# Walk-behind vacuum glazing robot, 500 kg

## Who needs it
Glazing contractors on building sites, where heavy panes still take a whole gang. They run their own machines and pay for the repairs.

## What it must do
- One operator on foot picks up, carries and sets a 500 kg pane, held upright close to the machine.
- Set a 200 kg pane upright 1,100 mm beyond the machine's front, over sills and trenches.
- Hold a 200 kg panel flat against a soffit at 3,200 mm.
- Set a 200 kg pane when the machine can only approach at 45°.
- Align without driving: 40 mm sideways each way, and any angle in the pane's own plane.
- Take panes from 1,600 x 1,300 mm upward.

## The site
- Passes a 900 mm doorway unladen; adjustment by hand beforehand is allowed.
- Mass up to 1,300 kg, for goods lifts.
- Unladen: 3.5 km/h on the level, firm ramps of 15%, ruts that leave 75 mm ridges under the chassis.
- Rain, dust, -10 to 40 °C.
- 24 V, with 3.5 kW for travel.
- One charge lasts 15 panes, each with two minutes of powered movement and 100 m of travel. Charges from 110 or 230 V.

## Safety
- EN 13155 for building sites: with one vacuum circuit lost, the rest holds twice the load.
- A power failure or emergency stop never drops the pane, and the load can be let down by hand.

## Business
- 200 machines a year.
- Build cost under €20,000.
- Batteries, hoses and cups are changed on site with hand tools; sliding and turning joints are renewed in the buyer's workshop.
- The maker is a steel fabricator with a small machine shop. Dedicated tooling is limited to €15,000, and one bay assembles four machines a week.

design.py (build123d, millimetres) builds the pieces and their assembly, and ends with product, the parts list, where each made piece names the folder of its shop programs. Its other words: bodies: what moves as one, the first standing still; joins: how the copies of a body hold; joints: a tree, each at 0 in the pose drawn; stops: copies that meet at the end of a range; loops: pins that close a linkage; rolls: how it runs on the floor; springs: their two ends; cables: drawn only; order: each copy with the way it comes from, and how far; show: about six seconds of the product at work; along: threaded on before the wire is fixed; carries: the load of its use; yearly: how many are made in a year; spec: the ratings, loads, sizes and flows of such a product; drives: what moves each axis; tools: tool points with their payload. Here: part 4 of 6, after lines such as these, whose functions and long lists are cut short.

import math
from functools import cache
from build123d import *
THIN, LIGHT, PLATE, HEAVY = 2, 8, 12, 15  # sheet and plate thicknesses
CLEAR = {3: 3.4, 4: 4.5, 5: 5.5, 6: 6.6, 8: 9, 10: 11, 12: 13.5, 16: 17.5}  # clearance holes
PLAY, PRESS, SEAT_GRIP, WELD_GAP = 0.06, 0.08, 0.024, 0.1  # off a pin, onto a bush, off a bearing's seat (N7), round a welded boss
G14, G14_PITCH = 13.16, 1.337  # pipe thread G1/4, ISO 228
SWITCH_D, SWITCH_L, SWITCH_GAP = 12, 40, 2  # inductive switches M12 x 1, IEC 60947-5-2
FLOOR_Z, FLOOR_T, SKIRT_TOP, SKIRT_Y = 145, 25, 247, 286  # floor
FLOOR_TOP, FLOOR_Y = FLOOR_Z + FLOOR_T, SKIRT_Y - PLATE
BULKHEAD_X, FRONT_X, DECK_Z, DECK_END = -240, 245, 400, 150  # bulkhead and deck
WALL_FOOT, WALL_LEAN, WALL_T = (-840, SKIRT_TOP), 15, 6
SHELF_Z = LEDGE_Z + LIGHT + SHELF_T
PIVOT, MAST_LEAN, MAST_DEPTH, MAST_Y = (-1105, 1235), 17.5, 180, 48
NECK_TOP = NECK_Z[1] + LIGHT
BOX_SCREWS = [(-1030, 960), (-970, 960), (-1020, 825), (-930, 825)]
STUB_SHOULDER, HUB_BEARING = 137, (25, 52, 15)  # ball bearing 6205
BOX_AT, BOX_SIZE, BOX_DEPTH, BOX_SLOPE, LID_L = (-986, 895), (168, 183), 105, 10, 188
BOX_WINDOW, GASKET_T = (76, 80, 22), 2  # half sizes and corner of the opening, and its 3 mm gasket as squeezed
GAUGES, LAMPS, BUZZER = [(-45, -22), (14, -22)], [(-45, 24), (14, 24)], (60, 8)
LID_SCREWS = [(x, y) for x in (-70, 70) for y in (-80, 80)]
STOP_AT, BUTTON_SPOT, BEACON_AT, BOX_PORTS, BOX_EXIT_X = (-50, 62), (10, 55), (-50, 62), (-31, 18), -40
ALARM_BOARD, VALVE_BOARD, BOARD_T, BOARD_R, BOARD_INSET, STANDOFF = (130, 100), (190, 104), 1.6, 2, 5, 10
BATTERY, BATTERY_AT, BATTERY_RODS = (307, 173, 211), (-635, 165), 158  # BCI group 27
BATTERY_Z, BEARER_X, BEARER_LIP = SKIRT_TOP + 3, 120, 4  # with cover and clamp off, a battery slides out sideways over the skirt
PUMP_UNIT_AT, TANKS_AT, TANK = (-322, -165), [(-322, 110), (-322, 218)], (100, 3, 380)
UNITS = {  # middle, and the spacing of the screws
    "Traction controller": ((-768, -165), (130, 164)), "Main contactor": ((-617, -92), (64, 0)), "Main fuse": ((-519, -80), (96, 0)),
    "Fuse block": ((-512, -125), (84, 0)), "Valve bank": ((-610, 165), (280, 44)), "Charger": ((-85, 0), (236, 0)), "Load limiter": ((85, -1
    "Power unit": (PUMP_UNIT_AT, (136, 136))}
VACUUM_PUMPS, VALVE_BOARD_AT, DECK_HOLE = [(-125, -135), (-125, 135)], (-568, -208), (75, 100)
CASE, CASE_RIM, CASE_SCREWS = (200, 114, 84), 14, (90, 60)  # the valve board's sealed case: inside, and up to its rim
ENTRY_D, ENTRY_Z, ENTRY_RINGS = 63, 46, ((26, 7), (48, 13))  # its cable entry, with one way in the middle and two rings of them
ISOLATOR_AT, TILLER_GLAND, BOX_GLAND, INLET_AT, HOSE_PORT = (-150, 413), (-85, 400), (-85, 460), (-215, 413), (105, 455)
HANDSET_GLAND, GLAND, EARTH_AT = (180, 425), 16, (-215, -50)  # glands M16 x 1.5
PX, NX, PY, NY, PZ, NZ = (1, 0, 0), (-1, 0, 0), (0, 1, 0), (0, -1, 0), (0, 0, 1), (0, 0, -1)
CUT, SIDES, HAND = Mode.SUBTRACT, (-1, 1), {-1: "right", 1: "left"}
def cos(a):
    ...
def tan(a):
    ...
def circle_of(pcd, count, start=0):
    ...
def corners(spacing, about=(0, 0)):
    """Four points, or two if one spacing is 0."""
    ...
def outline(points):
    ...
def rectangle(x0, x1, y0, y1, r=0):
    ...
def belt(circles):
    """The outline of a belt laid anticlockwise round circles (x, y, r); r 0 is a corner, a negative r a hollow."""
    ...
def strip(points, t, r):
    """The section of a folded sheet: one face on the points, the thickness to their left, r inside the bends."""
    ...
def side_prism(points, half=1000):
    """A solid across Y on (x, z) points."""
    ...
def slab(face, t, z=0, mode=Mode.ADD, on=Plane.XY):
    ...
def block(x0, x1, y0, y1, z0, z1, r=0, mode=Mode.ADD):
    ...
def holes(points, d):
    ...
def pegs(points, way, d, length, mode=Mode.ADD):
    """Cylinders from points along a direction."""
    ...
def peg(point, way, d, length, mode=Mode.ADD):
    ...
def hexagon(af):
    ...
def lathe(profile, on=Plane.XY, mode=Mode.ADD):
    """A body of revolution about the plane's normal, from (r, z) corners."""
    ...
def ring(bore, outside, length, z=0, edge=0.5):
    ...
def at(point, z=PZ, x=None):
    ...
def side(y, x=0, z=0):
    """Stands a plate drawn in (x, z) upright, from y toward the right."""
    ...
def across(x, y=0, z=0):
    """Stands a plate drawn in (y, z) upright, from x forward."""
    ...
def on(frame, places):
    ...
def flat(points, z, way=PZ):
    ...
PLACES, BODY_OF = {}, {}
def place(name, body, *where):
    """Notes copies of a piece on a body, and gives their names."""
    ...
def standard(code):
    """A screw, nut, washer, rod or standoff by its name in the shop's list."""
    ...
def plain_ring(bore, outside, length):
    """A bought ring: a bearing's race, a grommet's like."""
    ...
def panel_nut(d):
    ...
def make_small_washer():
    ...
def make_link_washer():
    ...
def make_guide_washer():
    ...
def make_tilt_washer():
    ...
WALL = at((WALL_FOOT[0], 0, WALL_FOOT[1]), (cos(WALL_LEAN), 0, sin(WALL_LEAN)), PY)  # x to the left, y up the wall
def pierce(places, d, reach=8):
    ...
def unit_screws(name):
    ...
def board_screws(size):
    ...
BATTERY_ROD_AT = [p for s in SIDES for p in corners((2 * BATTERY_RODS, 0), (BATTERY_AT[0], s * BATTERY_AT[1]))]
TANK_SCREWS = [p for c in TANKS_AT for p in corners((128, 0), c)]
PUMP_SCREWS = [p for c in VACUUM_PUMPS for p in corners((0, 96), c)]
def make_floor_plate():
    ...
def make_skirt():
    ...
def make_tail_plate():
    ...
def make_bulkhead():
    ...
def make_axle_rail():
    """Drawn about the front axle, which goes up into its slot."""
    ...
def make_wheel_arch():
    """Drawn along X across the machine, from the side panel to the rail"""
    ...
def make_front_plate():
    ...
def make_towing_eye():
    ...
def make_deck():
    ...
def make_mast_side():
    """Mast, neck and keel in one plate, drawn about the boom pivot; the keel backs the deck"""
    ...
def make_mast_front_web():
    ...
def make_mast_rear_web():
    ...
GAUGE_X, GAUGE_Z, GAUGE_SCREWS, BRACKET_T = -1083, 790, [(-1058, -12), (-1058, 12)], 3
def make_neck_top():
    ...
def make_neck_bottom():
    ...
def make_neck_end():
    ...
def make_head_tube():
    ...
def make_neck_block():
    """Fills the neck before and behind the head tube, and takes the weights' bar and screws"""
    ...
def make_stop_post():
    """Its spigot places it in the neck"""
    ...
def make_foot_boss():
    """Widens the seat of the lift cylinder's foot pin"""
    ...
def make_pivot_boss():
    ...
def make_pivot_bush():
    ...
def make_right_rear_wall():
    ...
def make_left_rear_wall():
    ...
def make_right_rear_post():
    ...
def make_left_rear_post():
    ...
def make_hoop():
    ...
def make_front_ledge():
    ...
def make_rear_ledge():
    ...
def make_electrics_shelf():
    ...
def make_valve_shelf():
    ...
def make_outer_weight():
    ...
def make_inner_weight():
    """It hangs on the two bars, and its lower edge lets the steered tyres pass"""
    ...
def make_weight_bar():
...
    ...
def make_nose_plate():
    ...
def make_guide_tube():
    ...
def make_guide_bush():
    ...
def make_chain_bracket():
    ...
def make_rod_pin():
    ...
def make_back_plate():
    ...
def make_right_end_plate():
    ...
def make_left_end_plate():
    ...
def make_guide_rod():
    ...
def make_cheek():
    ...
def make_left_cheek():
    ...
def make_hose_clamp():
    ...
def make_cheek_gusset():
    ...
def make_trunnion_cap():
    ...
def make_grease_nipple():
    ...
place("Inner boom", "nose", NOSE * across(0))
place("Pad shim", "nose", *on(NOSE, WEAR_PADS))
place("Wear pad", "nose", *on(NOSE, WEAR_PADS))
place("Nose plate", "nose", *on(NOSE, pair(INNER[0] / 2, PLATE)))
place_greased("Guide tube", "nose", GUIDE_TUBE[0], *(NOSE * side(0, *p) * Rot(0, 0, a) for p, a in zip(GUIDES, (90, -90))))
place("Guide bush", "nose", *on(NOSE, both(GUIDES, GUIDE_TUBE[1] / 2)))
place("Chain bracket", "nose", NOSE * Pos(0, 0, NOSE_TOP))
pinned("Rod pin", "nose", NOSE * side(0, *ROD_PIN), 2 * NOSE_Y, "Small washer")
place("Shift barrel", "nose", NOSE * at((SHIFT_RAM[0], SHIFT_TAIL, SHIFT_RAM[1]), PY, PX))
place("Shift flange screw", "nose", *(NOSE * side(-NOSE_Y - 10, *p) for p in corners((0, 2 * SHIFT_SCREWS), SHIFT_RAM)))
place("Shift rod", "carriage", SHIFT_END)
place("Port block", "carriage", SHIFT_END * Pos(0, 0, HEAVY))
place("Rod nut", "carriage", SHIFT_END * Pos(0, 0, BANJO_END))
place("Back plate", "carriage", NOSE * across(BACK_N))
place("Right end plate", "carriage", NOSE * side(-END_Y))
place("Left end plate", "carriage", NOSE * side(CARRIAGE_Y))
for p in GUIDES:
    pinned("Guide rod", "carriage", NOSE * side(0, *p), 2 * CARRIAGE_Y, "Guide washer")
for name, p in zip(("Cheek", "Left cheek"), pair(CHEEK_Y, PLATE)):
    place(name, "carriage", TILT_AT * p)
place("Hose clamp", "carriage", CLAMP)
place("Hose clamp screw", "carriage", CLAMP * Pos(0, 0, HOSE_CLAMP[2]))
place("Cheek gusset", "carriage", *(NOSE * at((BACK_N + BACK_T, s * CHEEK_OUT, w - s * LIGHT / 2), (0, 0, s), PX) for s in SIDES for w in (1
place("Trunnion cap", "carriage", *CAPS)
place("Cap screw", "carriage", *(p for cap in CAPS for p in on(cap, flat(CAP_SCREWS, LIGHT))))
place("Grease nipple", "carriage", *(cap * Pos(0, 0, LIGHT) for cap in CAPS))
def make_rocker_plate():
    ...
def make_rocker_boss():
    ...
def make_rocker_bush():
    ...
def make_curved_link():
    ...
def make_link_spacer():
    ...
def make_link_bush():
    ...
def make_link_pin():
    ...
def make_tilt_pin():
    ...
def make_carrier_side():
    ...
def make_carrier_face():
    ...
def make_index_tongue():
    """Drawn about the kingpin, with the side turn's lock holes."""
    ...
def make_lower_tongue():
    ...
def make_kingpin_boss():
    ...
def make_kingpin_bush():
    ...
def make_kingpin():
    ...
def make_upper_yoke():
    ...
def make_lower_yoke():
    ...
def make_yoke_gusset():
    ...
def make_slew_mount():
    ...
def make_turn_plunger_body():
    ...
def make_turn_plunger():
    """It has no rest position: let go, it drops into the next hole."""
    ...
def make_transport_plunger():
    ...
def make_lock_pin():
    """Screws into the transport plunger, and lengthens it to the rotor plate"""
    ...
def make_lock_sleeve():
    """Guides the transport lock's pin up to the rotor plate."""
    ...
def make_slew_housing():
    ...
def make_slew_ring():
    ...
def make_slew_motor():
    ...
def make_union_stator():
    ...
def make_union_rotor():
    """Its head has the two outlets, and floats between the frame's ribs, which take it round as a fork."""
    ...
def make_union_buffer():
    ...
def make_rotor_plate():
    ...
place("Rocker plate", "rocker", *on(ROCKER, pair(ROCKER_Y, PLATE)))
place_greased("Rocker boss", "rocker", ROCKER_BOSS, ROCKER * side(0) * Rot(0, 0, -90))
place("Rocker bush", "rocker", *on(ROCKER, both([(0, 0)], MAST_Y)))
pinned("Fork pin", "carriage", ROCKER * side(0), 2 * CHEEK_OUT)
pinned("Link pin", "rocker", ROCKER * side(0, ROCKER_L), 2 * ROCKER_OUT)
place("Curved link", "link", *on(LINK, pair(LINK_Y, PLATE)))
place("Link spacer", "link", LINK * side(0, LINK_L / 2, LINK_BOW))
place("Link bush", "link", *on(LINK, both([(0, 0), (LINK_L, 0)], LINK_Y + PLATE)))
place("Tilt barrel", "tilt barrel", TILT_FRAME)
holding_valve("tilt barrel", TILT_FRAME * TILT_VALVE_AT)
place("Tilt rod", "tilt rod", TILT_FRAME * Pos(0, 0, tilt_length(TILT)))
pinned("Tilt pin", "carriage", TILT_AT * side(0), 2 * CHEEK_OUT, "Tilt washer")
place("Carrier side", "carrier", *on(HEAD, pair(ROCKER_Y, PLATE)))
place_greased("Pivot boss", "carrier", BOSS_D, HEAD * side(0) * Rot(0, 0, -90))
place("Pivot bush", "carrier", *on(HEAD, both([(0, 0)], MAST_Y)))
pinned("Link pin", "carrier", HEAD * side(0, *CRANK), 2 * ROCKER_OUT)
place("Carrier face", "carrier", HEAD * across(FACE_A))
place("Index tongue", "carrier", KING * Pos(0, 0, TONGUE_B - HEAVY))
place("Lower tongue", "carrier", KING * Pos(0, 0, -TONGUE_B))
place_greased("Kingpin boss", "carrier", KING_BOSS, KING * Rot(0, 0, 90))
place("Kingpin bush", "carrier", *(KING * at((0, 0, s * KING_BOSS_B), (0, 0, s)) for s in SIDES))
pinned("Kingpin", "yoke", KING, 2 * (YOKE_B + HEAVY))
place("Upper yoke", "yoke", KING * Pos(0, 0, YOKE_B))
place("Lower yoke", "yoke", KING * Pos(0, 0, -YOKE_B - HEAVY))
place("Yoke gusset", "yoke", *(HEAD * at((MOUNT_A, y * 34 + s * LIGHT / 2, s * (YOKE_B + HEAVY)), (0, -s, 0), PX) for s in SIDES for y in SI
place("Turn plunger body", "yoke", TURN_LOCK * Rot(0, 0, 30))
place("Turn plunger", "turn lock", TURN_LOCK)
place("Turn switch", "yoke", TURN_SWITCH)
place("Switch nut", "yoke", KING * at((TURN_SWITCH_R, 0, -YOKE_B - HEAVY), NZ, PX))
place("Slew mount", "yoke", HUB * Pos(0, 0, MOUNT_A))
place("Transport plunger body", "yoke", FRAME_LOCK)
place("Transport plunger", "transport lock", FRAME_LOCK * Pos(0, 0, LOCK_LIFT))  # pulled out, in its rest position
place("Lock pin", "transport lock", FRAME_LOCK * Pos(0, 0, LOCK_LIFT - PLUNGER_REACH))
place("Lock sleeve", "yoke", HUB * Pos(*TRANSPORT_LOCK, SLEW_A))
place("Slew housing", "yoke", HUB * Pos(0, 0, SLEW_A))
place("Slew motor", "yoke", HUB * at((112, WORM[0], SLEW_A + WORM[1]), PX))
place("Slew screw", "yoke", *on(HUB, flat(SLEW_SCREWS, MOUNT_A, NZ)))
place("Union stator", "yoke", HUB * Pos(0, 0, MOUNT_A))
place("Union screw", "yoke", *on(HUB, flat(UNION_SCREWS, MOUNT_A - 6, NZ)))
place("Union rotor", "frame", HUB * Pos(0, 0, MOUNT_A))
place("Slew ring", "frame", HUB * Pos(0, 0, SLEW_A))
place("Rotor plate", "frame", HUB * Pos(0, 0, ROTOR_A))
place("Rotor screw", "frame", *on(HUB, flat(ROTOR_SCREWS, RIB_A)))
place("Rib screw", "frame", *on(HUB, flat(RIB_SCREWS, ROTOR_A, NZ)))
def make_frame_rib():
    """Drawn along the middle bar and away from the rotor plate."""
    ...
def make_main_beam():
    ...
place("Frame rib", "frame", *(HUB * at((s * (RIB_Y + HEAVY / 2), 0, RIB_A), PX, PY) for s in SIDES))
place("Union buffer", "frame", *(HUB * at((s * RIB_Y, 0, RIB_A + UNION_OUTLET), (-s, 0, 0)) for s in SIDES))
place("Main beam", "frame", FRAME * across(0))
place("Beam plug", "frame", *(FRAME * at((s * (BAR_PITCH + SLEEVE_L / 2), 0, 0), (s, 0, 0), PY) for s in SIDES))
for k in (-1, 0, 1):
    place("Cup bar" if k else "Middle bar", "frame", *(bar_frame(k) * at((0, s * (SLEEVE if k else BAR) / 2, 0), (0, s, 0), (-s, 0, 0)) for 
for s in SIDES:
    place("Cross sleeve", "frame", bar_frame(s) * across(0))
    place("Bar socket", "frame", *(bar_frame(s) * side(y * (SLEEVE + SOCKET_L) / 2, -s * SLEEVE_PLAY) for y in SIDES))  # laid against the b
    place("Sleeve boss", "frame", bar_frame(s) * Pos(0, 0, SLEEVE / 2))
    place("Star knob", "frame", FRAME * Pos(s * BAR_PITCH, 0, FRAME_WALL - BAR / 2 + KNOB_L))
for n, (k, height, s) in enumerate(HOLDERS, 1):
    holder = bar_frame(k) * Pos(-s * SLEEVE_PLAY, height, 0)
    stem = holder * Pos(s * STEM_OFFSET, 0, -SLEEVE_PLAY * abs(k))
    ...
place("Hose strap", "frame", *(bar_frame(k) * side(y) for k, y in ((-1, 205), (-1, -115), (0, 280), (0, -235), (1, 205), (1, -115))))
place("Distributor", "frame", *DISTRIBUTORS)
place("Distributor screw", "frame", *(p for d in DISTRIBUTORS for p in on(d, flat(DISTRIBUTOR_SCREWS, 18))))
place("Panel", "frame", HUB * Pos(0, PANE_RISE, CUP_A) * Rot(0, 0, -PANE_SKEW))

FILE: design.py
# ---------------------------------------------------------------- control box and handset
BOX = side(-MAST_Y, *BOX_AT)  # y up, z out from the mast
LID = BOX * Pos(0, 0, BOX_DEPTH) * Rot(-BOX_SLOPE, 0, 0)  # on the lid's inner face
BOX_HALF, BOX_HIGH = BOX_SIZE[0] / 2 - THIN, BOX_SIZE[1] / 2


def rim_depth(y):
    """From the mast to the underside of the box's rim."""
    return BOX_DEPTH - y * tan(BOX_SLOPE) - (GASKET_T + THIN) / cos(BOX_SLOPE)


def box_wall(s, where):
    """A place on the outside of the box's rear (-1) or front (1) wall."""
    return BOX * at((s * (BOX_HALF + THIN), *where), (s, 0, 0), PY)


@cache
def make_box_body():
    section = [(-BOX_HIGH, rim_depth(THIN - BOX_HIGH)), (-BOX_HIGH, 0), (BOX_HIGH, 0), (BOX_HIGH, rim_depth(BOX_HIGH))]
    with BuildPart() as piece:
        slab(strip(section, THIN, THIN), 2 * BOX_HALF, -BOX_HALF, on=Plane.YZ)
        pierce(flat([(x - BOX_AT[0], z - BOX_AT[1]) for x, z in BOX_SCREWS], 0), CLEAR[6])
        pierce(flat(board_screws(ALARM_BOARD), 0), 4.2)
        pierce([at((x, BOX_HIGH, 45), PY) for x in BOX_PORTS], 14.5)
        pierce([at((BOX_EXIT_X, -BOX_HIGH, 45), PY)], 34)
    return piece.part


def box_side(*openings):
    with BuildPart() as piece:
        slab(outline([(-BOX_HIGH, 0, 2 * THIN), (BOX_HIGH, 0, 2 * THIN), (BOX_HIGH, rim_depth(BOX_HIGH)), (-BOX_HIGH, rim_depth(-BOX_HIGH))]), THIN)
        for point, d in openings:
            holes([point], d)
    return piece.part


@cache
def make_box_rear_side():
    return box_side((STOP_AT, 22.5), (BUTTON_SPOT, 19.5))


@cache
def make_box_front_side():
    return box_side((BEACON_AT, 22.5))


def lid_sheet(t, screw_hole):
    block(-BOX_SIZE[0] / 2, BOX_SIZE[0] / 2, -LID_L / 2, LID_L / 2, 0, t, 3)
    holes(LID_SCREWS, screw_hole)


def box_frame(t, screw_hole):
    x, y, corner = BOX_WINDOW
    with BuildPart() as piece:
        lid_sheet(t, screw_hole)
        block(-x, x, -y, y, 0, t, -corner, CUT)
    return piece.part


@cache
def make_box_rim():
    """Welded on all round, as the gasket's seat"""
    return box_frame(THIN, 3.2)


@cache
def make_box_gasket():
    return box_frame(GASKET_T, 4.8)


@cache
def make_box_lid():
    with BuildPart() as piece:
        lid_sheet(THIN, 4.8)
        holes(LAMPS, 12.5)
        holes([BUZZER], 22.5)
        for x, y in GAUGES:
            block(x - 15.5, x + 15.5, y - 15.5, y + 15.5, 0, THIN, 1, CUT)
    return piece.part


@cache
def make_vacuum_switch():
    """Digital vacuum switch in its snap-in panel frame."""
    with BuildPart() as piece:
        block(-15.4, 15.4, -15.4, 15.4, -32, 0, 1.5)
        block(-18, 18, -18, 18, 0, 5, 3)
        block(-12, 12, -7, 11, 4, 5, 1, CUT)
        for s in SIDES:
            slab(outline([(s * 15, -THIN), (s * 15.9, -THIN), (s * 15, -9)]), 10, -5, on=Plane.XZ)
    return piece.part


@cache
def make_switch_display():
    with BuildPart() as piece:
        block(-12, 12, -7, 11, 4, 5.2, 1)
    return piece.part


@cache
def make_lamp():
    return panel_part(12, [(8, 0), (8, 4), (6.5, 4), (6.5, 12, 3), (0, 12)], 24)


@cache
def make_buzzer():
    return panel_part(22, [(14, 0), (14, 14, 4), (0, 14)], 34)


@cache
def make_stop_button():
    return panel_part(22, [(14, 0), (14, 10), (9, 10), (9, 18), (17, 20), (17, 32, 5), (0, 34)], 40)


@cache
def make_vacuum_button():
    """Switches the vacuum switches and their alarm on, from the rail and from the back-up cell."""
    return panel_part(19, [(11, 0), (11, 2, -1), (8, 2), (8, 4, 1), (0, 4)], 28)


@cache
def make_beacon():
    return panel_part(22, [(30, 0), (30, 10), (36, 10, 2), (36, 44, 20), (0, 48)], 12)


@cache
def make_isolator():
    return panel_part(22, [(15, 0), (15, 26), (10, 26), (10, 34), (27, 38), (27, 54, 7), (0, 57)], 70)


@cache
def make_charging_inlet():
    return panel_part(22, [(16, 0), (16, 16, -2), (0, 16)], 30)


@cache
def make_bulkhead_fitting():
    with BuildPart() as piece:
        add(panel_part(14, [(10, 0), (10, 6), (7, 6), (7, 20, -1), (0, 20)], 18))
        holes([(0, 0)], 6)
        peg((0, 0, -18), PZ, 8, 14, CUT)
    return piece.part


@cache
def make_cable_gland():
    with BuildPart() as piece:
        add(panel_part(GLAND, [(9.5, 0), (9.5, 22, 4), (0, 22)], PLATE))
        slab(hexagon(20), 5)
        holes([(0, 0)], 9)
    return piece.part


@cache
def make_earth_tag():
    with BuildPart() as piece:
        slab(belt([(0, 0, 6.5), (-14, 0, 3)]), 1)
        peg((-11, 0, 3), NX, 5, 9)
        holes([(0, 0)], CLEAR[6])
    return piece.part


def grommet(hole, wall):
    r = hole / 2
    with BuildPart() as piece:
        lathe([(r - 3, -wall - 2), (r + 1.5, -wall - 2, 0.9), (r + 1.5, -wall), (r, -wall), (r, 0), (r + 3, 0), (r + 3, 2, 0.9), (r - 3, 2)])
    return piece.part


HOLDER_X, HOLDER_W, HOLDER_FLOOR = (-1165, -884), 104, 982


@cache
def make_handset_holder():
    """Drawn from the mast's left face, at the height of its floor."""
    screws = [(x - HOLDER_X[0], z - HOLDER_FLOOR) for x, z in BOX_SCREWS[:2]]
    with BuildPart() as piece:
        slab(strip([(THIN, -38), (THIN, 0), (HOLDER_W, 0), (HOLDER_W, 42)], THIN, THIN), HOLDER_X[1] - HOLDER_X[0], on=Plane.YZ)
        add(side_prism([(160, 43), (290, 43), (290, 30)]), mode=CUT)
        pierce([at((x, 0, z), PY) for x, z in screws], CLEAR[6])
    return piece.part


@cache
def make_holder_end():
    """Keeps the handset from sliding out"""
    with BuildPart() as piece:
        slab(outline([(2 * THIN, THIN), (HOLDER_W - THIN, THIN, -3), (HOLDER_W - THIN, 27, 3), (2 * THIN, 27, 3)]), THIN)
    return piece.part


@cache
def make_handset():
    """Five toggle switches, which are live only while the enabling button is held, and the speed knob."""
    with BuildPart() as piece:
        block(0, 176, -44, 44, 0, 48, 8)
        for x in range(24, 160, 32):
            lathe([(0, 48), (7, 48), (7, 53), (3, 56), (3.5, 70, 2), (0, 70)], Plane((x, 18, 0)))
        pegs([(80, -20, 48), (130, -20, 48)], PZ, 24, 14)
    return piece.part


@cache
def make_handset_stop():
    """The second emergency stop"""
    with BuildPart() as piece:
        lathe([(0, 0), (13, 0), (13, 8), (8, 8), (8, 14), (16, 16), (16, 25, 4), (0, 27)])
    return piece.part


@cache
def make_gauge_bracket():
    """Drawn along X across the machine, from its foot."""
    high = GAUGE_Z - NECK_TOP
    with BuildPart() as piece:
        slab(strip([(-100, high - BRACKET_T), (0, high - BRACKET_T), (0, 0), (38, 0)], BRACKET_T, BRACKET_T), 44, -22, on=Plane.YZ)
        pierce(flat([(-y, x - GAUGE_X) for x, y in GAUGE_SCREWS], 0), CLEAR[6])
        pierce(flat(corners((24, 0), (0, -82)), high), 4.5)
    return piece.part


@cache
def make_battery_gauge():
    with BuildPart() as piece:
        block(-22, 22, -17, 17, 0, 32, 3)
        pegs([(*p, 0) for p in corners((24, 0))], PZ, 4, 10, CUT)
    return piece.part


def circuit_board(size):
    with BuildPart() as piece:
        block(-size[0] / 2, size[0] / 2, -size[1] / 2, size[1] / 2, 0, BOARD_T, BOARD_R)
        holes(board_screws(size), 3.2)
    return piece.part


@cache
def make_alarm_board():
    return circuit_board(ALARM_BOARD)


@cache
def make_valve_board():
    return circuit_board(VALVE_BOARD)


def mount_board(name, size, frame):
    """frame lies on the far face of the sheet that takes the standoffs."""
    place(name, "chassis", frame * Pos(0, 0, STANDOFF))
    place("Standoff", "chassis", *on(frame, flat(board_screws(size), 0)))
    place("Board screw", "chassis", *on(frame, flat(board_screws(size), STANDOFF + BOARD_T)))


def panel_mount(name, nut, where, wall):
    place(name, "chassis", where)
    place(nut, "chassis", where * at((0, 0, -wall), NZ))


def on_wall(point):
    return WALL * at((*point, 0), NZ, PX)


place("Box body", "chassis", BOX)
place("Box screw", "chassis", *(side(-MAST_Y - THIN, *p) for p in BOX_SCREWS))
place("Box rear side", "chassis", BOX * across(-BOX_HALF - THIN))
place("Box front side", "chassis", BOX * across(BOX_HALF))
place("Box rim", "chassis", LID * Pos(0, 0, -GASKET_T - THIN))
place("Box gasket", "chassis", LID * Pos(0, 0, -GASKET_T))
place("Box lid", "chassis", LID)
place("Lid screw", "chassis", *on(LID, flat(LID_SCREWS, THIN)))
place("Vacuum switch", "chassis", *on(LID, flat(GAUGES, THIN)))
place("Switch display", "chassis", *on(LID, flat(GAUGES, THIN)))
for p in on(LID, flat(LAMPS, THIN)):
    panel_mount("Lamp", "Lamp nut", p, THIN)
panel_mount("Buzzer", "Panel nut", LID * Pos(*BUZZER, THIN), THIN)
panel_mount("Stop button", "Panel nut", box_wall(-1, STOP_AT), THIN)
panel_mount("Beacon", "Panel nut", box_wall(1, BEACON_AT), THIN)
panel_mount("Vacuum button", "Button nut", box_wall(-1, BUTTON_SPOT), THIN)
panel_mount("Isolator", "Panel nut", on_wall(ISOLATOR_AT), PLATE)
panel_mount("Charging inlet", "Panel nut", on_wall(INLET_AT), PLATE)
BOX_FITTINGS = [BOX * at((x, BOX_HIGH, 45), PY) for x in BOX_PORTS]
for p in BOX_FITTINGS:
    panel_mount("Bulkhead fitting", "Fitting nut", p, THIN)
BOX_EXIT = BOX * at((BOX_EXIT_X, -BOX_HIGH, 45), NY)
place("Box grommet", "chassis", BOX_EXIT)
place("Wall grommet", "chassis", on_wall(BOX_GLAND))
place("Cable gland", "chassis", on_wall(TILLER_GLAND), on_wall(HANDSET_GLAND))
place("Hose grommet", "chassis", on_wall(HOSE_PORT))
place("Deck grommet", "chassis", Pos(*DECK_HOLE, DECK_Z + WALL_T))
mount_board("Alarm board", ALARM_BOARD, BOX)
place("Handset holder", "chassis", Pos(HOLDER_X[0], MAST_Y, HOLDER_FLOOR))
place("Holder end", "chassis", *(across(x, MAST_Y, HOLDER_FLOOR) for x in (HOLDER_X[0], HOLDER_X[1] - THIN)))
place("Holder fixing screw", "chassis", *(at((x, MAST_Y + THIN, z), PY) for x, z in BOX_SCREWS[:2]))
HANDSET = Pos(HOLDER_X[0] + 4, MAST_Y + 53, HOLDER_FLOOR + THIN)
place("Handset", "chassis", HANDSET)
place("Handset stop", "chassis", HANDSET * Pos(30, -20, 48))
GAUGE = Pos(GAUGE_X, 0, NECK_TOP) * Rot(0, 0, -90)
place("Gauge bracket", "chassis", GAUGE)
place("Bracket screw", "chassis", *flat(GAUGE_SCREWS, NECK_TOP + BRACKET_T))
place("Battery gauge", "chassis", GAUGE * Pos(0, -82, GAUGE_Z - NECK_TOP))
place("Gauge screw", "chassis", *on(GAUGE, flat(corners((24, 0), (0, -82)), GAUGE_Z - NECK_TOP - BRACKET_T, NZ)))

# ---------------------------------------------------------------- under the covers, all
FOOT = 6  # thickness of the bought units' feet
DECK_TOP, BATTERY_TOP = DECK_Z + WALL_T, BATTERY_Z + BATTERY[2]
TERMINAL_X, TERMINAL_Y, TERMINAL_COVER = 115, 55, (36, 44, 19)  # on the outer side, under insulating covers


def feet(name, margin=8, screw=6):
    w, d = UNITS[name][1]
    block(-w / 2 - margin, w / 2 + margin, -max(d / 2 + margin, 14), max(d / 2 + margin, 14), 0, FOOT, 4)
    holes(corners((w, d)), CLEAR[screw])


@cache
def make_battery():
    length, width, height = BATTERY
    with BuildPart() as piece:
        block(-length / 2, length / 2, -width / 2, width / 2, 0, height, 8)
        for s in SIDES:
            slab(Pos(s * TERMINAL_X, -TERMINAL_Y) * rectangle(*(i * v / 2 for v in TERMINAL_COVER[:2] for i in SIDES), 8), TERMINAL_COVER[2], height)
    return piece.part


@cache
def make_battery_bearer():
    """Stands across the floor, with a stop behind the battery and a lip before it."""
    inner, outer = (BATTERY_AT[1] + s * (BATTERY[1] / 2 + 0.5) for s in SIDES)
    top = BATTERY_Z - FLOOR_TOP
    with BuildPart() as piece:
        slab(outline([(inner - 10, 0), (FLOOR_Y, 0), (FLOOR_Y, SKIRT_TOP - FLOOR_TOP), (outer + 8, top + BEARER_LIP), (outer, top + BEARER_LIP), (outer, top),
                      (inner, top), (inner, top + 20, -3), (inner - 10, top + 20)]), LIGHT, -LIGHT / 2)
    return piece.part


@cache
def make_battery_clamp():
    with BuildPart() as piece:
        block(-BATTERY_RODS - 12, BATTERY_RODS + 12, -15, 15, 0, LIGHT, 3)
        holes(corners((2 * BATTERY_RODS, 0)), CLEAR[8])
    return piece.part


@cache
def make_power_unit():
    """Tank, pump block, motor and start contactor, upright."""
    with BuildPart() as piece:
        feet("Power unit", 11, 8)
        lathe([(0, FOOT), (76, FOOT), (76, 320, 14), (0, 320)])
        block(-58, 58, -58, 58, 320, 384, 6)
        lathe([(0, 384), (57, 384), (57, 548, 8), (0, 548)])
        peg((0, 78, 430), PZ, 46, 70)
        block(-12, 12, 50, 70, 440, 490)
    return piece.part


@cache
def make_valve_bank():
    """Five 4/3 solenoid valves on one manifold, behind a proportional flow regulator; two cartridges relieve the slew motor's ports."""
    with BuildPart() as piece:
        feet("Valve bank")
        block(-128, 128, -36, 36, FOOT, 64, 2)
        peg((100, 36, 35), PY, 36, 54)
        block(114, 144, 54, 84, 20, 50, 3)  # the regulator's plug amplifier
        for x in (-114, -86):
            slab(hexagon(19), 26, 36, on=Plane((x, 0, 35), z_dir=PY))
        for x in range(-100, 101, 50):
            block(x - 22, x + 22, -34, 34, 64, 112, 3)
            peg((x, -96, 88), PY, 42, 192)
            for s in SIDES:
                block(x - 14, x + 14, s * 64 - 14, s * 64 + 14, 104, 136, 3)
    return piece.part


@cache
def make_traction_controller():
    with BuildPart() as piece:
        feet("Traction controller")
        block(-82, 82, -74, 74, FOOT, 62, 10)
        pegs([(x, 48, 62) for x in range(-56, 57, 28)], PZ, 14, 12)
        block(-28, 28, -62, -42, 62, 76, 2)
    return piece.part


@cache
def make_main_contactor():
    with BuildPart() as piece:
        feet("Main contactor")
        block(-22, 22, -24, 24, FOOT, 78, 5)
        pegs([(x, 0, 78) for x in (-13, 13)], PZ, 12, 14)
    return piece.part


@cache
def make_main_fuse():
    with BuildPart() as piece:
        feet("Main fuse")
        block(-40, 40, -16, 16, FOOT, 30, 3)
        pegs([(x, 0, 30) for x in (-30, 30)], PZ, 12, 12)
    return piece.part


@cache
def make_fuse_block():
    with BuildPart() as piece:
        feet("Fuse block")
        block(-34, 34, -18, 18, FOOT, 26, 3)
        for x in range(-25, 26, 10):
            block(x - 2.5, x + 2.5, -10, 10, 26, 34)
    return piece.part


@cache
def make_charger():
    with BuildPart() as piece:
        feet("Charger")
        block(-108, 108, -55, 55, 0, 66, 6)
        for y in range(-45, 46, 15):
            block(-104, 104, y - 3, y + 3, 56, 66, mode=CUT)
    return piece.part


CASE_X, CASE_Y = CASE[0] / 2, CASE[1] / 2 + THIN
CASE_LID_SCREWS = board_screws([v + 2 * CASE_RIM - 2 for v in CASE[:2]])
ENTRY_WAYS = [(0, 0), *(p for ring_ in ENTRY_RINGS for p in circle_of(*ring_))]
ENTRY_SIZES = [{0: 8, 6: 6, 7: 6}.get(k, 4) for k in range(len(ENTRY_WAYS))]  # handset, supply, pump contactor, and the others


@cache
def make_case_body():
    with BuildPart() as piece:
        slab(strip([(-CASE_Y, CASE[2]), (-CASE_Y, 0), (CASE_Y, 0), (CASE_Y, CASE[2])], THIN, THIN), CASE[0], -CASE_X, on=Plane.YZ)
        holes(corners(CASE_SCREWS), CLEAR[6])
        holes(board_screws(VALVE_BOARD), 4.2)
    return piece.part


@cache
def make_case_rear_end():
    with BuildPart() as piece:
        slab(outline([(-CASE_Y, 0, 2 * THIN), (CASE_Y, 0, 2 * THIN), (CASE_Y, CASE[2]), (-CASE_Y, CASE[2])]), THIN)
    return piece.part


@cache
def make_case_front_end():
    with BuildPart() as piece:
        add(make_case_rear_end())
        holes([(0, ENTRY_Z)], ENTRY_D)
    return piece.part


def case_sheet(t, screw_hole, window=True):
    """The lid's screws stand outside the sealed room."""
    x, y = CASE[0] / 2, CASE[1] / 2
    with BuildPart() as piece:
        block(-x - CASE_RIM, x + CASE_RIM, -y - CASE_RIM, y + CASE_RIM, 0, t, 5)
        holes(CASE_LID_SCREWS, screw_hole)
        if window:
            block(-x, x, -y, y, 0, t, 2, CUT)
    return piece.part


@cache
def make_case_rim():
    return case_sheet(THIN, 3.2)


@cache
def make_case_gasket():
    return case_sheet(GASKET_T, 4.8)


@cache
def make_case_lid():
    return case_sheet(THIN, 4.8, window=False)


@cache
def make_cable_entry():
    """A rubber membrane that grips and seals each cable."""
    r = (ENTRY_D + PRESS) / 2
    with BuildPart() as piece:
        lathe([(0, -THIN - 2), (r + 1.5, -THIN - 2, 0.9), (r + 1.5, -THIN), (r, -THIN), (r, 0), (r + 3, 0), (r + 3, 4, 1.5), (0, 4)])
        for way, d in zip(ENTRY_WAYS, ENTRY_SIZES):
            holes([way], d)
    return piece.part


LIMITER_SOCKETS = (-27, -9, 9, 27)


@cache
def make_load_limiter():
    with BuildPart() as piece:
        feet("Load limiter")
        block(-36, 36, -40, 40, 0, 42, 5)
        pegs([(-36, y, 22) for y in LIMITER_SOCKETS], NX, 15, 12)
    return piece.part


@cache
def make_vacuum_pump():
    """Diaphragm pump on a rubber-mounted foot, with its check valve and the switch that starts and stops it."""
    with BuildPart() as piece:
        block(-45, 45, -57, 57, 0, FOOT, 8)
        holes(corners((0, 96)), CLEAR[6])
        block(-30, 30, -24, 24, FOOT, 24, 4)
        peg((-30, 0, 52), PX, 66, 118)
        block(-88, -30, -38, 38, 14, 112, 10)
        peg((-59, 0, 112), PZ, 16, 22)
    return piece.part


@cache
def make_tank_tube():
    with BuildPart() as piece:
        ring(TANK[0] - 2 * TANK[1], TANK[0], TANK[2], edge=0)
    return piece.part


@cache
def make_tank_base():
    with BuildPart() as piece:
        block(-76, 76, -53, 53, 0, WALL_T, 10)
        holes(corners((128, 0)), CLEAR[8])
    return piece.part


TANK_PORTS = corners((44, 0))


@cache
def make_tank_lid():
    with BuildPart() as piece:
        peg((0, 0, 0), PZ, TANK[0] - 2, LIGHT)
        holes(TANK_PORTS, G14)
    return piece.part


BATTERIES = [Pos(BATTERY_AT[0], s * BATTERY_AT[1], BATTERY_Z) * Rot(0, 0, 90 + 90 * s) for s in SIDES]
place("Battery", "chassis", *BATTERIES)
place("Battery clamp", "chassis", *(p * Pos(0, 0, BATTERY[2]) for p in BATTERIES))
place("Battery bearer", "chassis", *(at((BATTERY_AT[0] + i * BEARER_X, 0, FLOOR_TOP), (s, 0, 0), (0, s, 0)) for s in SIDES for i in SIDES))
place("Battery rod", "chassis", *flat(BATTERY_ROD_AT, BATTERY_TOP + LIGHT + 11))
place("Battery nut", "chassis", *flat(BATTERY_ROD_AT, BATTERY_TOP + LIGHT))
UNIT_Z = {name: {"Charger": DECK_TOP, "Load limiter": DECK_TOP, "Power unit": FLOOR_TOP}.get(name, SHELF_Z) for name in UNITS}
UNIT = {name: Pos(*UNITS[name][0], UNIT_Z[name]) for name in UNITS}
UNIT_SCREWS = {}
for name in UNITS:
    place(name, "chassis", UNIT[name])
    UNIT_SCREWS[name] = place("Floor screw" if name == "Power unit" else "Unit screw", "chassis", *flat(unit_screws(name), UNIT_Z[name] + FOOT))
CASE_AT = Pos(*VALVE_BOARD_AT, SHELF_Z)
ENTRY = CASE_AT * across(CASE_X + THIN, 0, ENTRY_Z)
place("Case body", "chassis", CASE_AT)
place("Case rear end", "chassis", CASE_AT * across(-CASE_X - THIN))
place("Case front end", "chassis", CASE_AT * across(CASE_X))
place("Case rim", "chassis", CASE_AT * Pos(0, 0, CASE[2]))
place("Case gasket", "chassis", CASE_AT * Pos(0, 0, CASE[2] + THIN))
place("Case lid", "chassis", CASE_AT * Pos(0, 0, CASE[2] + THIN + GASKET_T))
place("Case lid screw", "chassis", *on(CASE_AT, flat(CASE_LID_SCREWS, CASE[2] + 2 * THIN + GASKET_T)))
place("Case screw", "chassis", *on(CASE_AT, flat(corners(CASE_SCREWS), THIN)))
place("Cable entry", "chassis", ENTRY)
mount_board("Valve board", VALVE_BOARD, CASE_AT * Rot(0, 0, 180))
place("Earth tag", "chassis", Pos(*EARTH_AT, DECK_TOP))
place("Earth screw", "chassis", Pos(*EARTH_AT, DECK_TOP + 1))
place("Vacuum pump", "chassis", *flat(VACUUM_PUMPS, DECK_TOP))
place("Pump screw", "chassis", *flat(PUMP_SCREWS, DECK_TOP + FOOT))
TANK_TOP = FLOOR_TOP + WALL_T + TANK[2] + LIGHT
place("Tank base", "chassis", *flat(TANKS_AT, FLOOR_TOP))
place("Tank tube", "chassis", *flat(TANKS_AT, FLOOR_TOP + WALL_T))
place("Tank lid", "chassis", *flat(TANKS_AT, TANK_TOP - LIGHT))
place("Tank fitting", "chassis", *flat([(x + u, y) for x, y in TANKS_AT for u, _ in TANK_PORTS], TANK_TOP))
place("Tank screw", "chassis", *flat(TANK_SCREWS, FLOOR_TOP + WALL_T))


# ---------------------------------------------------------------- bought fasteners
# Screws in tapped holes go in with medium threadlocker, and pipe threads with sealant
STANDARD = {
    "Shelf screw": "ISO4762 M6x12", "Weight screw": "ISO4762 M16x300", "Cover screw": "ISO7380 M6x8", "Hood screw": "TAPPING 4.2x9.5", "Axle screw": "ISO4762 M12x30",
    "Wheel bolt": "ISO4017 M12x20", "Cross bolt": "ISO4762 M10x90", "Cross bolt nut": "ISO7040 M10", "Stem screw": "ISO7380 M8x20", "Hub washer": "ISO7089 M20",
    "Hub nut": "ISO7040 M20", "Stabiliser screw": "ISO4762 M10x20", "Roller bolt": "ISO4762 M12x75", "Roller nut": "ISO7040 M12", "Small pin screw": "ISO7380 M8x16",
    "Pin screw": "ISO7380 M10x20", "Valve screw": "ISO4762 M6x40", "Keeper lock screw": "ISO7380 M6x10", "Pad plate screw": "ISO7380 M6x16",
    "Puck screw": "ISO4026 M10x20", "Puck nut": "ISO4035 M10", "Tray screw": "ISO7380 M8x12", "Anchor screw": "ISO7380 M6x10", "Chain screw": "ISO4762 M6x16",
    "Manifold screw": "ISO4762 M5x55", "Shift flange screw": "ISO4762 M10x20", "Rod nut": "ISO7040 M16", "Cap screw": "ISO7380 M6x16", "Slew screw": "ISO4762 M10x30",
    "Union screw": "ISO4762 M6x16", "Rotor screw": "ISO4762 M12x30", "Rib screw": "ISO10642 M8x25", "Stem washer": "ISO7089 M16", "Stem nut": "ISO7040 M16",
    "Cup screw": "ISO4762 M8x25", "Distributor screw": "ISO4762 M4x25", "Box screw": "ISO7380 M6x10", "Lid screw": "TAPPING 4.2x9.5", "Standoff": "STANDOFF M3x10",
    "Board screw": "ISO7045 M3x6", "Holder fixing screw": "ISO7380 M6x10", "Bracket screw": "ISO4762 M6x10", "Gauge screw": "ISO4762 M4x12", "Battery rod": "ROD M8x330", "Battery nut": "ISO7040 M8",
    "Bar stop screw": "ISO4762 M6x8", "Angle sensor screw": "ISO4762 M5x10", "Guide screw": "ISO4762 M6x10", "Floor screw": "ISO4762 M8x20", "Unit screw": "ISO4762 M6x12", "Pump screw": "ISO4762 M6x12", "Tank screw": "ISO4762 M8x20",
    "Earth screw": "ISO7380 M6x8", "Hatch screw": "TAPPING 4.2x9.5", "Case screw": "ISO7380 M6x8", "Case lid screw": "TAPPING 4.2x9.5", "Hose clamp screw": "ISO7380 M6x25",
    "Pin stop screw": "ISO4762 M6x10"}

if __name__ == "__main__":
    assembly = Compound(children=[
        PLACES["Floor plate"][0] * make_floor_plate(),  # Floor plate-1
        *[p * make_skirt() for p in PLACES["Skirt"]],  # Skirt
        PLACES["Tail plate"][0] * make_tail_plate(),  # Tail plate-1
        PLACES["Bulkhead"][0] * make_bulkhead(),  # Bulkhead-1
        *[p * make_axle_rail() for p in PLACES["Axle rail"]],  # Axle rail
        *[p * make_wheel_arch() for p in PLACES["Wheel arch"]],  # Wheel arch
        PLACES["Front plate"][0] * make_front_plate(),  # Front plate-1
        *[p * make_towing_eye() for p in PLACES["Towing eye"]],  # Towing eye
        PLACES["Deck"][0] * make_deck(),  # Deck-1
        *[p * make_mast_side() for p in PLACES["Mast side"]],  # Mast side
        PLACES["Mast front web"][0] * make_mast_front_web(),  # Mast front web-1
        PLACES["Mast rear web"][0] * make_mast_rear_web(),  # Mast rear web-1
        PLACES["Neck top"][0] * make_neck_top(),  # Neck top-1
        PLACES["Neck bottom"][0] * make_neck_bottom(),  # Neck bottom-1
        PLACES["Neck end"][0] * make_neck_end(),  # Neck end-1
        PLACES["Head tube"][0] * make_head_tube(),  # Head tube-1
        *[p * make_neck_block() for p in PLACES["Neck block"]],  # Neck block
        *[p * make_weight_bar() for p in PLACES["Weight bar"]],  # Weight bar
        *[p * make_foot_boss() for p in PLACES["Foot boss"]],  # Foot boss
        PLACES["Stop post"][0] * make_stop_post(),  # Stop post-1
        *[p * make_pivot_boss() for p in PLACES["Pivot boss"]],  # Pivot boss
        *[p * make_grease_nipple() for p in PLACES["Grease nipple"]],  # Grease nipple
        *[p * make_pivot_bush() for p in PLACES["Pivot bush"]],  # Pivot bush
        PLACES["Right rear wall"][0] * make_right_rear_wall(),  # Right rear wall-1
        PLACES["Left rear wall"][0] * make_left_rear_wall(),  # Left rear wall-1
        PLACES["Right rear post"][0] * make_right_rear_post(),  # Right rear post-1
        PLACES["Left rear post"][0] * make_left_rear_post(),  # Left rear post-1
        PLACES["Hoop"][0] * make_hoop(),  # Hoop-1
        PLACES["Front ledge"][0] * make_front_ledge(),  # Front ledge-1
        *[p * make_rear_ledge() for p in PLACES["Rear ledge"]],  # Rear ledge
        PLACES["Electrics shelf"][0] * make_electrics_shelf(),  # Electrics shelf-1
        PLACES["Valve shelf"][0] * make_valve_shelf(),  # Valve shelf-1
        *[p * standard(STANDARD["Shelf screw"]) for p in PLACES["Shelf screw"]],  # Shelf screw
        *[p * make_inner_weight() for p in PLACES["Inner weight"]],  # Inner weight
        *[p * make_outer_weight() for p in PLACES["Outer weight"]],  # Outer weight
        *[p * make_weight_washer() for p in PLACES["Weight washer"]],  # Weight washer
        *[p * standard(STANDARD["Weight screw"]) for p in PLACES["Weight screw"]],  # Weight screw
        *[p * make_shackle() for p in PLACES["Shackle"]],  # Shackle
        *[p * make_shackle_pin() for p in PLACES["Shackle pin"]],  # Shackle pin
        PLACES["Right rear cover"][0] * make_right_rear_cover(),  # Right rear cover-1
        PLACES["Left rear cover"][0] * make_left_rear_cover(),  # Left rear cover-1
        PLACES["Right side panel"][0] * make_right_side_panel(),  # Right side panel-1
        PLACES["Left side panel"][0] * make_left_side_panel(),  # Left side panel-1
        PLACES["Hood top"][0] * make_hood_top(),  # Hood top-1
        PLACES["Hood slope"][0] * make_hood_slope(),  # Hood slope-1
        PLACES["Hood nose"][0] * make_hood_nose(),  # Hood nose-1
        PLACES["Hood face"][0] * make_hood_face(),  # Hood face-1
        *[p * standard(STANDARD["Cover screw"]) for p in PLACES["Cover screw"]],  # Cover screw
        *[p * standard(STANDARD["Hood screw"]) for p in PLACES["Hood screw"]],  # Hood screw
        PLACES["Hatch"][0] * make_hatch(),  # Hatch-1
        *[p * standard(STANDARD["Hatch screw"]) for p in PLACES["Hatch screw"]],  # Hatch screw
        PLACES["Transaxle"][0] * make_transaxle(),  # Transaxle-1
        *[p * make_axle_shim() for p in PLACES["Axle shim"]],  # Axle shim
        *[p * standard(STANDARD["Axle screw"]) for p in PLACES["Axle screw"]],  # Axle screw
        *[p * make_drive_hub() for p in PLACES["Drive hub"]],  # Drive hub
        *[p * make_tyre() for p in PLACES["Tyre"]],  # Tyre
        *[p * make_rim() for p in PLACES["Rim"]],  # Rim
        *[p * make_tyre_valve() for p in PLACES["Tyre valve"]],  # Tyre valve
        *[p * standard(STANDARD["Wheel bolt"]) for p in PLACES["Wheel bolt"]],  # Wheel bolt
        PLACES["Axle post"][0] * make_axle_post(),  # Axle post-1
        *[p * make_stub_axle() for p in PLACES["Stub axle"]],  # Stub axle
        PLACES["Steering spindle"][0] * make_steering_spindle(),  # Steering spindle-1
        PLACES["Bearing cone"][0] * make_bearing_cone(),  # Bearing cone-1
        PLACES["Bearing cup"][0] * make_bearing_cup(),  # Bearing cup-1
        PLACES["Lower bearing cone"][0] * make_lower_bearing_cone(),  # Lower bearing cone-1
        PLACES["Lower bearing cup"][0] * make_lower_bearing_cup(),  # Lower bearing cup-1
        PLACES["Steering seal"][0] * make_steering_seal(),  # Steering seal-1
        PLACES["Dust cap"][0] * make_dust_cap(),  # Dust cap-1
        PLACES["Lock nut"][0] * make_lock_nut(),  # Lock nut-1
        PLACES["Steering hub"][0] * make_steering_hub(),  # Steering hub-1
        PLACES["Stop plate"][0] * make_stop_plate(),  # Stop plate-1
        PLACES["Cross bolt"][0] * standard(STANDARD["Cross bolt"]),  # Cross bolt-1
        PLACES["Cross bolt nut"][0] * standard(STANDARD["Cross bolt nut"]),  # Cross bolt nut-1
        PLACES["Tiller arm"][0] * make_tiller_arm(),  # Tiller arm-1
        *[p * make_stem_side() for p in PLACES["Stem side"]],  # Stem side
        *[p * make_stem_web() for p in PLACES["Stem web"]],  # Stem web
        *[p * standard(STANDARD["Stem screw"]) for p in PLACES["Stem screw"]],  # Stem screw
        PLACES["Tiller head"][0] * make_tiller_head(),  # Tiller head-1
        *[p * make_throttle() for p in PLACES["Throttle"]],  # Throttle
        PLACES["Belly button"][0] * make_belly_button(),  # Belly button-1
        PLACES["Key switch"][0] * make_key_switch(),  # Key switch-1
        PLACES["Key switch nut"][0] * panel_nut(19),  # Key switch nut-1
        *[p * make_rear_hub() for p in PLACES["Rear hub"]],  # Rear hub
        *[p * plain_ring(33.7, *HUB_BEARING[1:]) for p in PLACES["Hub outer ring"]],  # Hub outer ring
        *[p * plain_ring(HUB_BEARING[0], 33.6, HUB_BEARING[2]) for p in PLACES["Hub inner ring"]],  # Hub inner ring
        *[p * make_hub_spacer() for p in PLACES["Hub spacer"]],  # Hub spacer
        *[p * standard(STANDARD["Hub washer"]) for p in PLACES["Hub washer"]],  # Hub washer
        *[p * standard(STANDARD["Hub nut"]) for p in PLACES["Hub nut"]],  # Hub nut
        *[p * make_stabiliser_pad() for p in PLACES["Stabiliser pad"]],  # Stabiliser pad
        *[p * make_stabiliser_ear() for p in PLACES["Stabiliser ear"]],  # Stabiliser ear
        *[p * standard(STANDARD["Stabiliser screw"]) for p in PLACES["Stabiliser screw"]],  # Stabiliser screw
        *[p * make_upper_lug() for p in PLACES["Upper lug"]],  # Upper lug
        *[p * make_lower_lug() for p in PLACES["Lower lug"]],  # Lower lug
        *[p * make_stabiliser_root() for p in PLACES["Stabiliser root"]],  # Stabiliser root
        *[p * make_stabiliser_arm() for p in PLACES["Stabiliser arm"]],  # Stabiliser arm
        *[p * make_roller_cheek() for p in PLACES["Roller cheek"]],  # Roller cheek
        *[p * make_roller_bridge() for p in PLACES["Roller bridge"]],  # Roller bridge
        *[p * make_roller_sleeve() for p in PLACES["Roller sleeve"]],  # Roller sleeve
        *[p * make_stabiliser_roller() for p in PLACES["Stabiliser roller"]],  # Stabiliser roller
        *[p * standard(STANDARD["Roller bolt"]) for p in PLACES["Roller bolt"]],  # Roller bolt
        *[p * standard(STANDARD["Roller nut"]) for p in PLACES["Roller nut"]],  # Roller nut
        *[p * make_stabiliser_pin() for p in PLACES["Stabiliser pin"]],  # Stabiliser pin
        *[p * make_stabiliser_clip() for p in PLACES["Stabiliser clip"]],  # Stabiliser clip
        *[p * standard(STANDARD["Pin stop screw"]) for p in PLACES["Pin stop screw"]],  # Pin stop screw
        *[p * make_inductive_switch() for p in PLACES["Stabiliser switch"]],  # Stabiliser switch
        *[p * panel_nut(SWITCH_D) for p in PLACES["Switch nut"]],  # Switch nut
        *[p * make_link_washer() for p in PLACES["Link washer"]],  # Link washer
        *[p * standard(STANDARD["Pin screw"]) for p in PLACES["Pin screw"]],  # Pin screw
        *[p * make_plunger_body() for p in PLACES["Plunger body"]],  # Plunger body
        *[p * make_stabiliser_plunger() for p in PLACES["Stabiliser plunger"]],  # Stabiliser plunger
        PLACES["Outer boom"][0] * make_outer_boom(),  # Outer boom-1
        PLACES["Boom cap"][0] * make_boom_cap(),  # Boom cap-1
        *[p * make_heel_plate() for p in PLACES["Heel plate"]],  # Heel plate
        *[p * make_heel_ring() for p in PLACES["Heel ring"]],  # Heel ring
        PLACES["Boom pin"][0] * make_boom_pin(),  # Boom pin-1
        *[p * make_keeper_plate() for p in PLACES["Keeper plate"]],  # Keeper plate
        *[p * make_pin_keeper() for p in PLACES["Pin keeper"]],  # Pin keeper
        *[p * standard(STANDARD["Keeper lock screw"]) for p in PLACES["Keeper lock screw"]],  # Keeper lock screw
        *[p * make_lift_lug() for p in PLACES["Lift lug"]],  # Lift lug
        PLACES["Lifting bar"][0] * make_lifting_bar(),  # Lifting bar-1
        *[p * make_shoe_lug() for p in PLACES["Shoe lug"]],  # Shoe lug
        PLACES["Boom shoe"][0] * make_boom_shoe(),  # Boom shoe-1
        PLACES["Shoe pin"][0] * make_shoe_pin(),  # Shoe pin-1
        *[p * make_small_washer() for p in PLACES["Small washer"]],  # Small washer
        *[p * standard(STANDARD["Small pin screw"]) for p in PLACES["Small pin screw"]],  # Small pin screw
        *[p * make_wear_puck() for p in PLACES["Wear puck"]],  # Wear puck
        *[p * make_side_pad_plate() for p in PLACES["Side pad plate"]],  # Side pad plate
        PLACES["Top pad plate"][0] * make_top_pad_plate(),  # Top pad plate-1
        *[p * standard(STANDARD["Pad plate screw"]) for p in PLACES["Pad plate screw"]],  # Pad plate screw
        *[p * standard(STANDARD["Puck screw"]) for p in PLACES["Puck screw"]],  # Puck screw
        *[p * standard(STANDARD["Puck nut"]) for p in PLACES["Puck nut"]],  # Puck nut
        *[p * make_tray_boss() for p in PLACES["Tray boss"]],  # Tray boss
        PLACES["Chain tray"][0] * make_chain_tray(),  # Chain tray-1
        *[p * standard(STANDARD["Tray screw"]) for p in PLACES["Tray screw"]],  # Tray screw
        PLACES["Chain anchor"][0] * make_chain_anchor(),  # Chain anchor-1
        *[p * standard(STANDARD["Anchor screw"]) for p in PLACES["Anchor screw"]],  # Anchor screw
        PLACES["Drag chain"][0] * make_drag_chain(),  # Drag chain-1
        *[p * make_chain_pin() for p in PLACES["Chain pin"]],  # Chain pin
        *[p * standard(STANDARD["Chain screw"]) for p in PLACES["Chain screw"]],  # Chain screw
        PLACES["Vacuum manifold"][0] * make_vacuum_manifold(),  # Vacuum manifold-1
        *[p * standard(STANDARD["Manifold screw"]) for p in PLACES["Manifold screw"]],  # Manifold screw
        *[p * make_brass_elbow() for p in PLACES["Brass elbow"]],  # Brass elbow
        *[p * make_slide_valve() for p in PLACES["Slide valve"]],  # Slide valve
        *[p * make_hose_coupling() for p in PLACES["Hose coupling"]],  # Hose coupling
        *[p * make_vacuum_filter() for p in PLACES["Vacuum filter"]],  # Vacuum filter
        *[p * make_filter_bowl() for p in PLACES["Filter bowl"]],  # Filter bowl
        *[p * make_sensing_elbow() for p in PLACES["Sensing elbow"]],  # Sensing elbow
        PLACES["Angle sensor"][0] * make_angle_sensor(),  # Angle sensor-1
        *[p * standard(STANDARD["Angle sensor screw"]) for p in PLACES["Angle sensor screw"]],  # Angle sensor screw
        PLACES["Vacuum gauge"][0] * make_vacuum_gauge(),  # Vacuum gauge-1
        PLACES["Lift barrel"][0] * make_lift_barrel(),  # Lift barrel-1
        *[p * make_pressure_sensor() for p in PLACES["Pressure sensor"]],  # Pressure sensor
        *[p * make_holding_valve() for p in PLACES["Holding valve"]],  # Holding valve
        *[p * standard(STANDARD["Valve screw"]) for p in PLACES["Valve screw"]],  # Valve screw
        PLACES["Lift rod"][0] * make_lift_rod(),  # Lift rod-1
        PLACES["Foot pin"][0] * make_foot_pin(),  # Foot pin-1
        PLACES["Lift pin"][0] * make_lift_pin(),  # Lift pin-1
        PLACES["Fork pin"][0] * make_fork_pin(),  # Fork pin-1
        PLACES["Extension barrel"][0] * make_extension_barrel(),  # Extension barrel-1
        PLACES["Extension rod"][0] * make_extension_rod(),  # Extension rod-1
        PLACES["Extension pin"][0] * make_extension_pin(),  # Extension pin-1
        PLACES["Inner boom"][0] * make_inner_boom(),  # Inner boom-1
        *[p * make_pad_shim() for p in PLACES["Pad shim"]],  # Pad shim
        *[p * make_wear_pad() for p in PLACES["Wear pad"]],  # Wear pad
        *[p * make_nose_plate() for p in PLACES["Nose plate"]],  # Nose plate

        *[p * make_guide_tube() for p in PLACES["Guide tube"]],  # Guide tube
        *[p * make_guide_bush() for p in PLACES["Guide bush"]],  # Guide bush
        PLACES["Chain bracket"][0] * make_chain_bracket(),  # Chain bracket-1
        PLACES["Rod pin"][0] * make_rod_pin(),  # Rod pin-1
        PLACES["Shift barrel"][0] * make_shift_barrel(),  # Shift barrel-1
        *[p * standard(STANDARD["Shift flange screw"]) for p in PLACES["Shift flange screw"]],  # Shift flange screw
        PLACES["Shift rod"][0] * make_shift_rod(),  # Shift rod-1
        PLACES["Port block"][0] * make_port_block(),  # Port block-1
        PLACES["Rod nut"][0] * standard(STANDARD["Rod nut"]),  # Rod nut-1
        PLACES["Back plate"][0] * make_back_plate(),  # Back plate-1
        PLACES["Right end plate"][0] * make_right_end_plate(),  # Right end plate-1
        PLACES["Left end plate"][0] * make_left_end_plate(),  # Left end plate-1
        *[p * make_guide_rod() for p in PLACES["Guide rod"]],  # Guide rod
        *[p * make_guide_washer() for p in PLACES["Guide washer"]],  # Guide washer
        PLACES["Cheek"][0] * make_cheek(),  # Cheek-1
        PLACES["Left cheek"][0] * make_left_cheek(),  # Left cheek-1
        PLACES["Hose clamp"][0] * make_hose_clamp(),  # Hose clamp-1
        PLACES["Hose clamp screw"][0] * standard(STANDARD["Hose clamp screw"]),  # Hose clamp screw-1
        *[p * make_cheek_gusset() for p in PLACES["Cheek gusset"]],  # Cheek gusset
        *[p * make_trunnion_cap() for p in PLACES["Trunnion cap"]],  # Trunnion cap
        *[p * standard(STANDARD["Cap screw"]) for p in PLACES["Cap screw"]],  # Cap screw
        *[p * make_rocker_plate() for p in PLACES["Rocker plate"]],  # Rocker plate
        PLACES["Rocker boss"][0] * make_rocker_boss(),  # Rocker boss-1
        *[p * make_rocker_bush() for p in PLACES["Rocker bush"]],  # Rocker bush
        *[p * make_link_pin() for p in PLACES["Link pin"]],  # Link pin
        *[p * make_curved_link() for p in PLACES["Curved link"]],  # Curved link
        PLACES["Link spacer"][0] * make_link_spacer(),  # Link spacer-1
        *[p * make_link_bush() for p in PLACES["Link bush"]],  # Link bush
        PLACES["Tilt barrel"][0] * make_tilt_barrel(),  # Tilt barrel-1
        PLACES["Tilt rod"][0] * make_tilt_rod(),  # Tilt rod-1
        PLACES["Tilt pin"][0] * make_tilt_pin(),  # Tilt pin-1
        *[p * make_tilt_washer() for p in PLACES["Tilt washer"]],  # Tilt washer
        *[p * make_carrier_side() for p in PLACES["Carrier side"]],  # Carrier side
        PLACES["Carrier face"][0] * make_carrier_face(),  # Carrier face-1
        PLACES["Index tongue"][0] * make_index_tongue(),  # Index tongue-1
        PLACES["Lower tongue"][0] * make_lower_tongue(),  # Lower tongue-1
        PLACES["Kingpin boss"][0] * make_kingpin_boss(),  # Kingpin boss-1
        *[p * make_kingpin_bush() for p in PLACES["Kingpin bush"]],  # Kingpin bush
        PLACES["Kingpin"][0] * make_kingpin(),  # Kingpin-1
        PLACES["Upper yoke"][0] * make_upper_yoke(),  # Upper yoke-1
        PLACES["Lower yoke"][0] * make_lower_yoke(),  # Lower yoke-1
        *[p * make_yoke_gusset() for p in PLACES["Yoke gusset"]],  # Yoke gusset
        PLACES["Turn plunger body"][0] * make_turn_plunger_body(),  # Turn plunger body-1
        PLACES["Turn plunger"][0] * make_turn_plunger(),  # Turn plunger-1
        PLACES["Turn switch"][0] * make_inductive_switch(),  # Turn switch-1
        PLACES["Slew mount"][0] * make_slew_mount(),  # Slew mount-1
        PLACES["Transport plunger"][0] * make_transport_plunger(),  # Transport plunger-1
        PLACES["Transport plunger body"][0] * make_plunger_body(),  # Transport plunger body-1
        PLACES["Lock pin"][0] * make_lock_pin(),  # Lock pin-1
        PLACES["Lock sleeve"][0] * make_lock_sleeve(),  # Lock sleeve-1
        PLACES["Slew housing"][0] * make_slew_housing(),  # Slew housing-1
        PLACES["Slew motor"][0] * make_slew_motor(),  # Slew motor-1
        *[p * standard(STANDARD["Slew screw"]) for p in PLACES["Slew screw"]],  # Slew screw
        PLACES["Union stator"][0] * make_union_stator(),  # Union stator-1
        *[p * standard(STANDARD["Union screw"]) for p in PLACES["Union screw"]],  # Union screw
        PLACES["Union rotor"][0] * make_union_rotor(),  # Union rotor-1
        PLACES["Slew ring"][0] * make_slew_ring(),  # Slew ring-1
        PLACES["Rotor plate"][0] * make_rotor_plate(),  # Rotor plate-1
        *[p * standard(STANDARD["Rotor screw"]) for p in PLACES["Rotor screw"]],  # Rotor screw
        *[p * standard(STANDARD["Rib screw"]) for p in PLACES["Rib screw"]],  # Rib screw
        *[p * make_frame_rib() for p in PLACES["Frame rib"]],  # Frame rib
        *[p * make_union_buffer() for p in PLACES["Union buffer"]],  # Union buffer
        PLACES["Main beam"][0] * make_main_beam(),  # Main beam-1
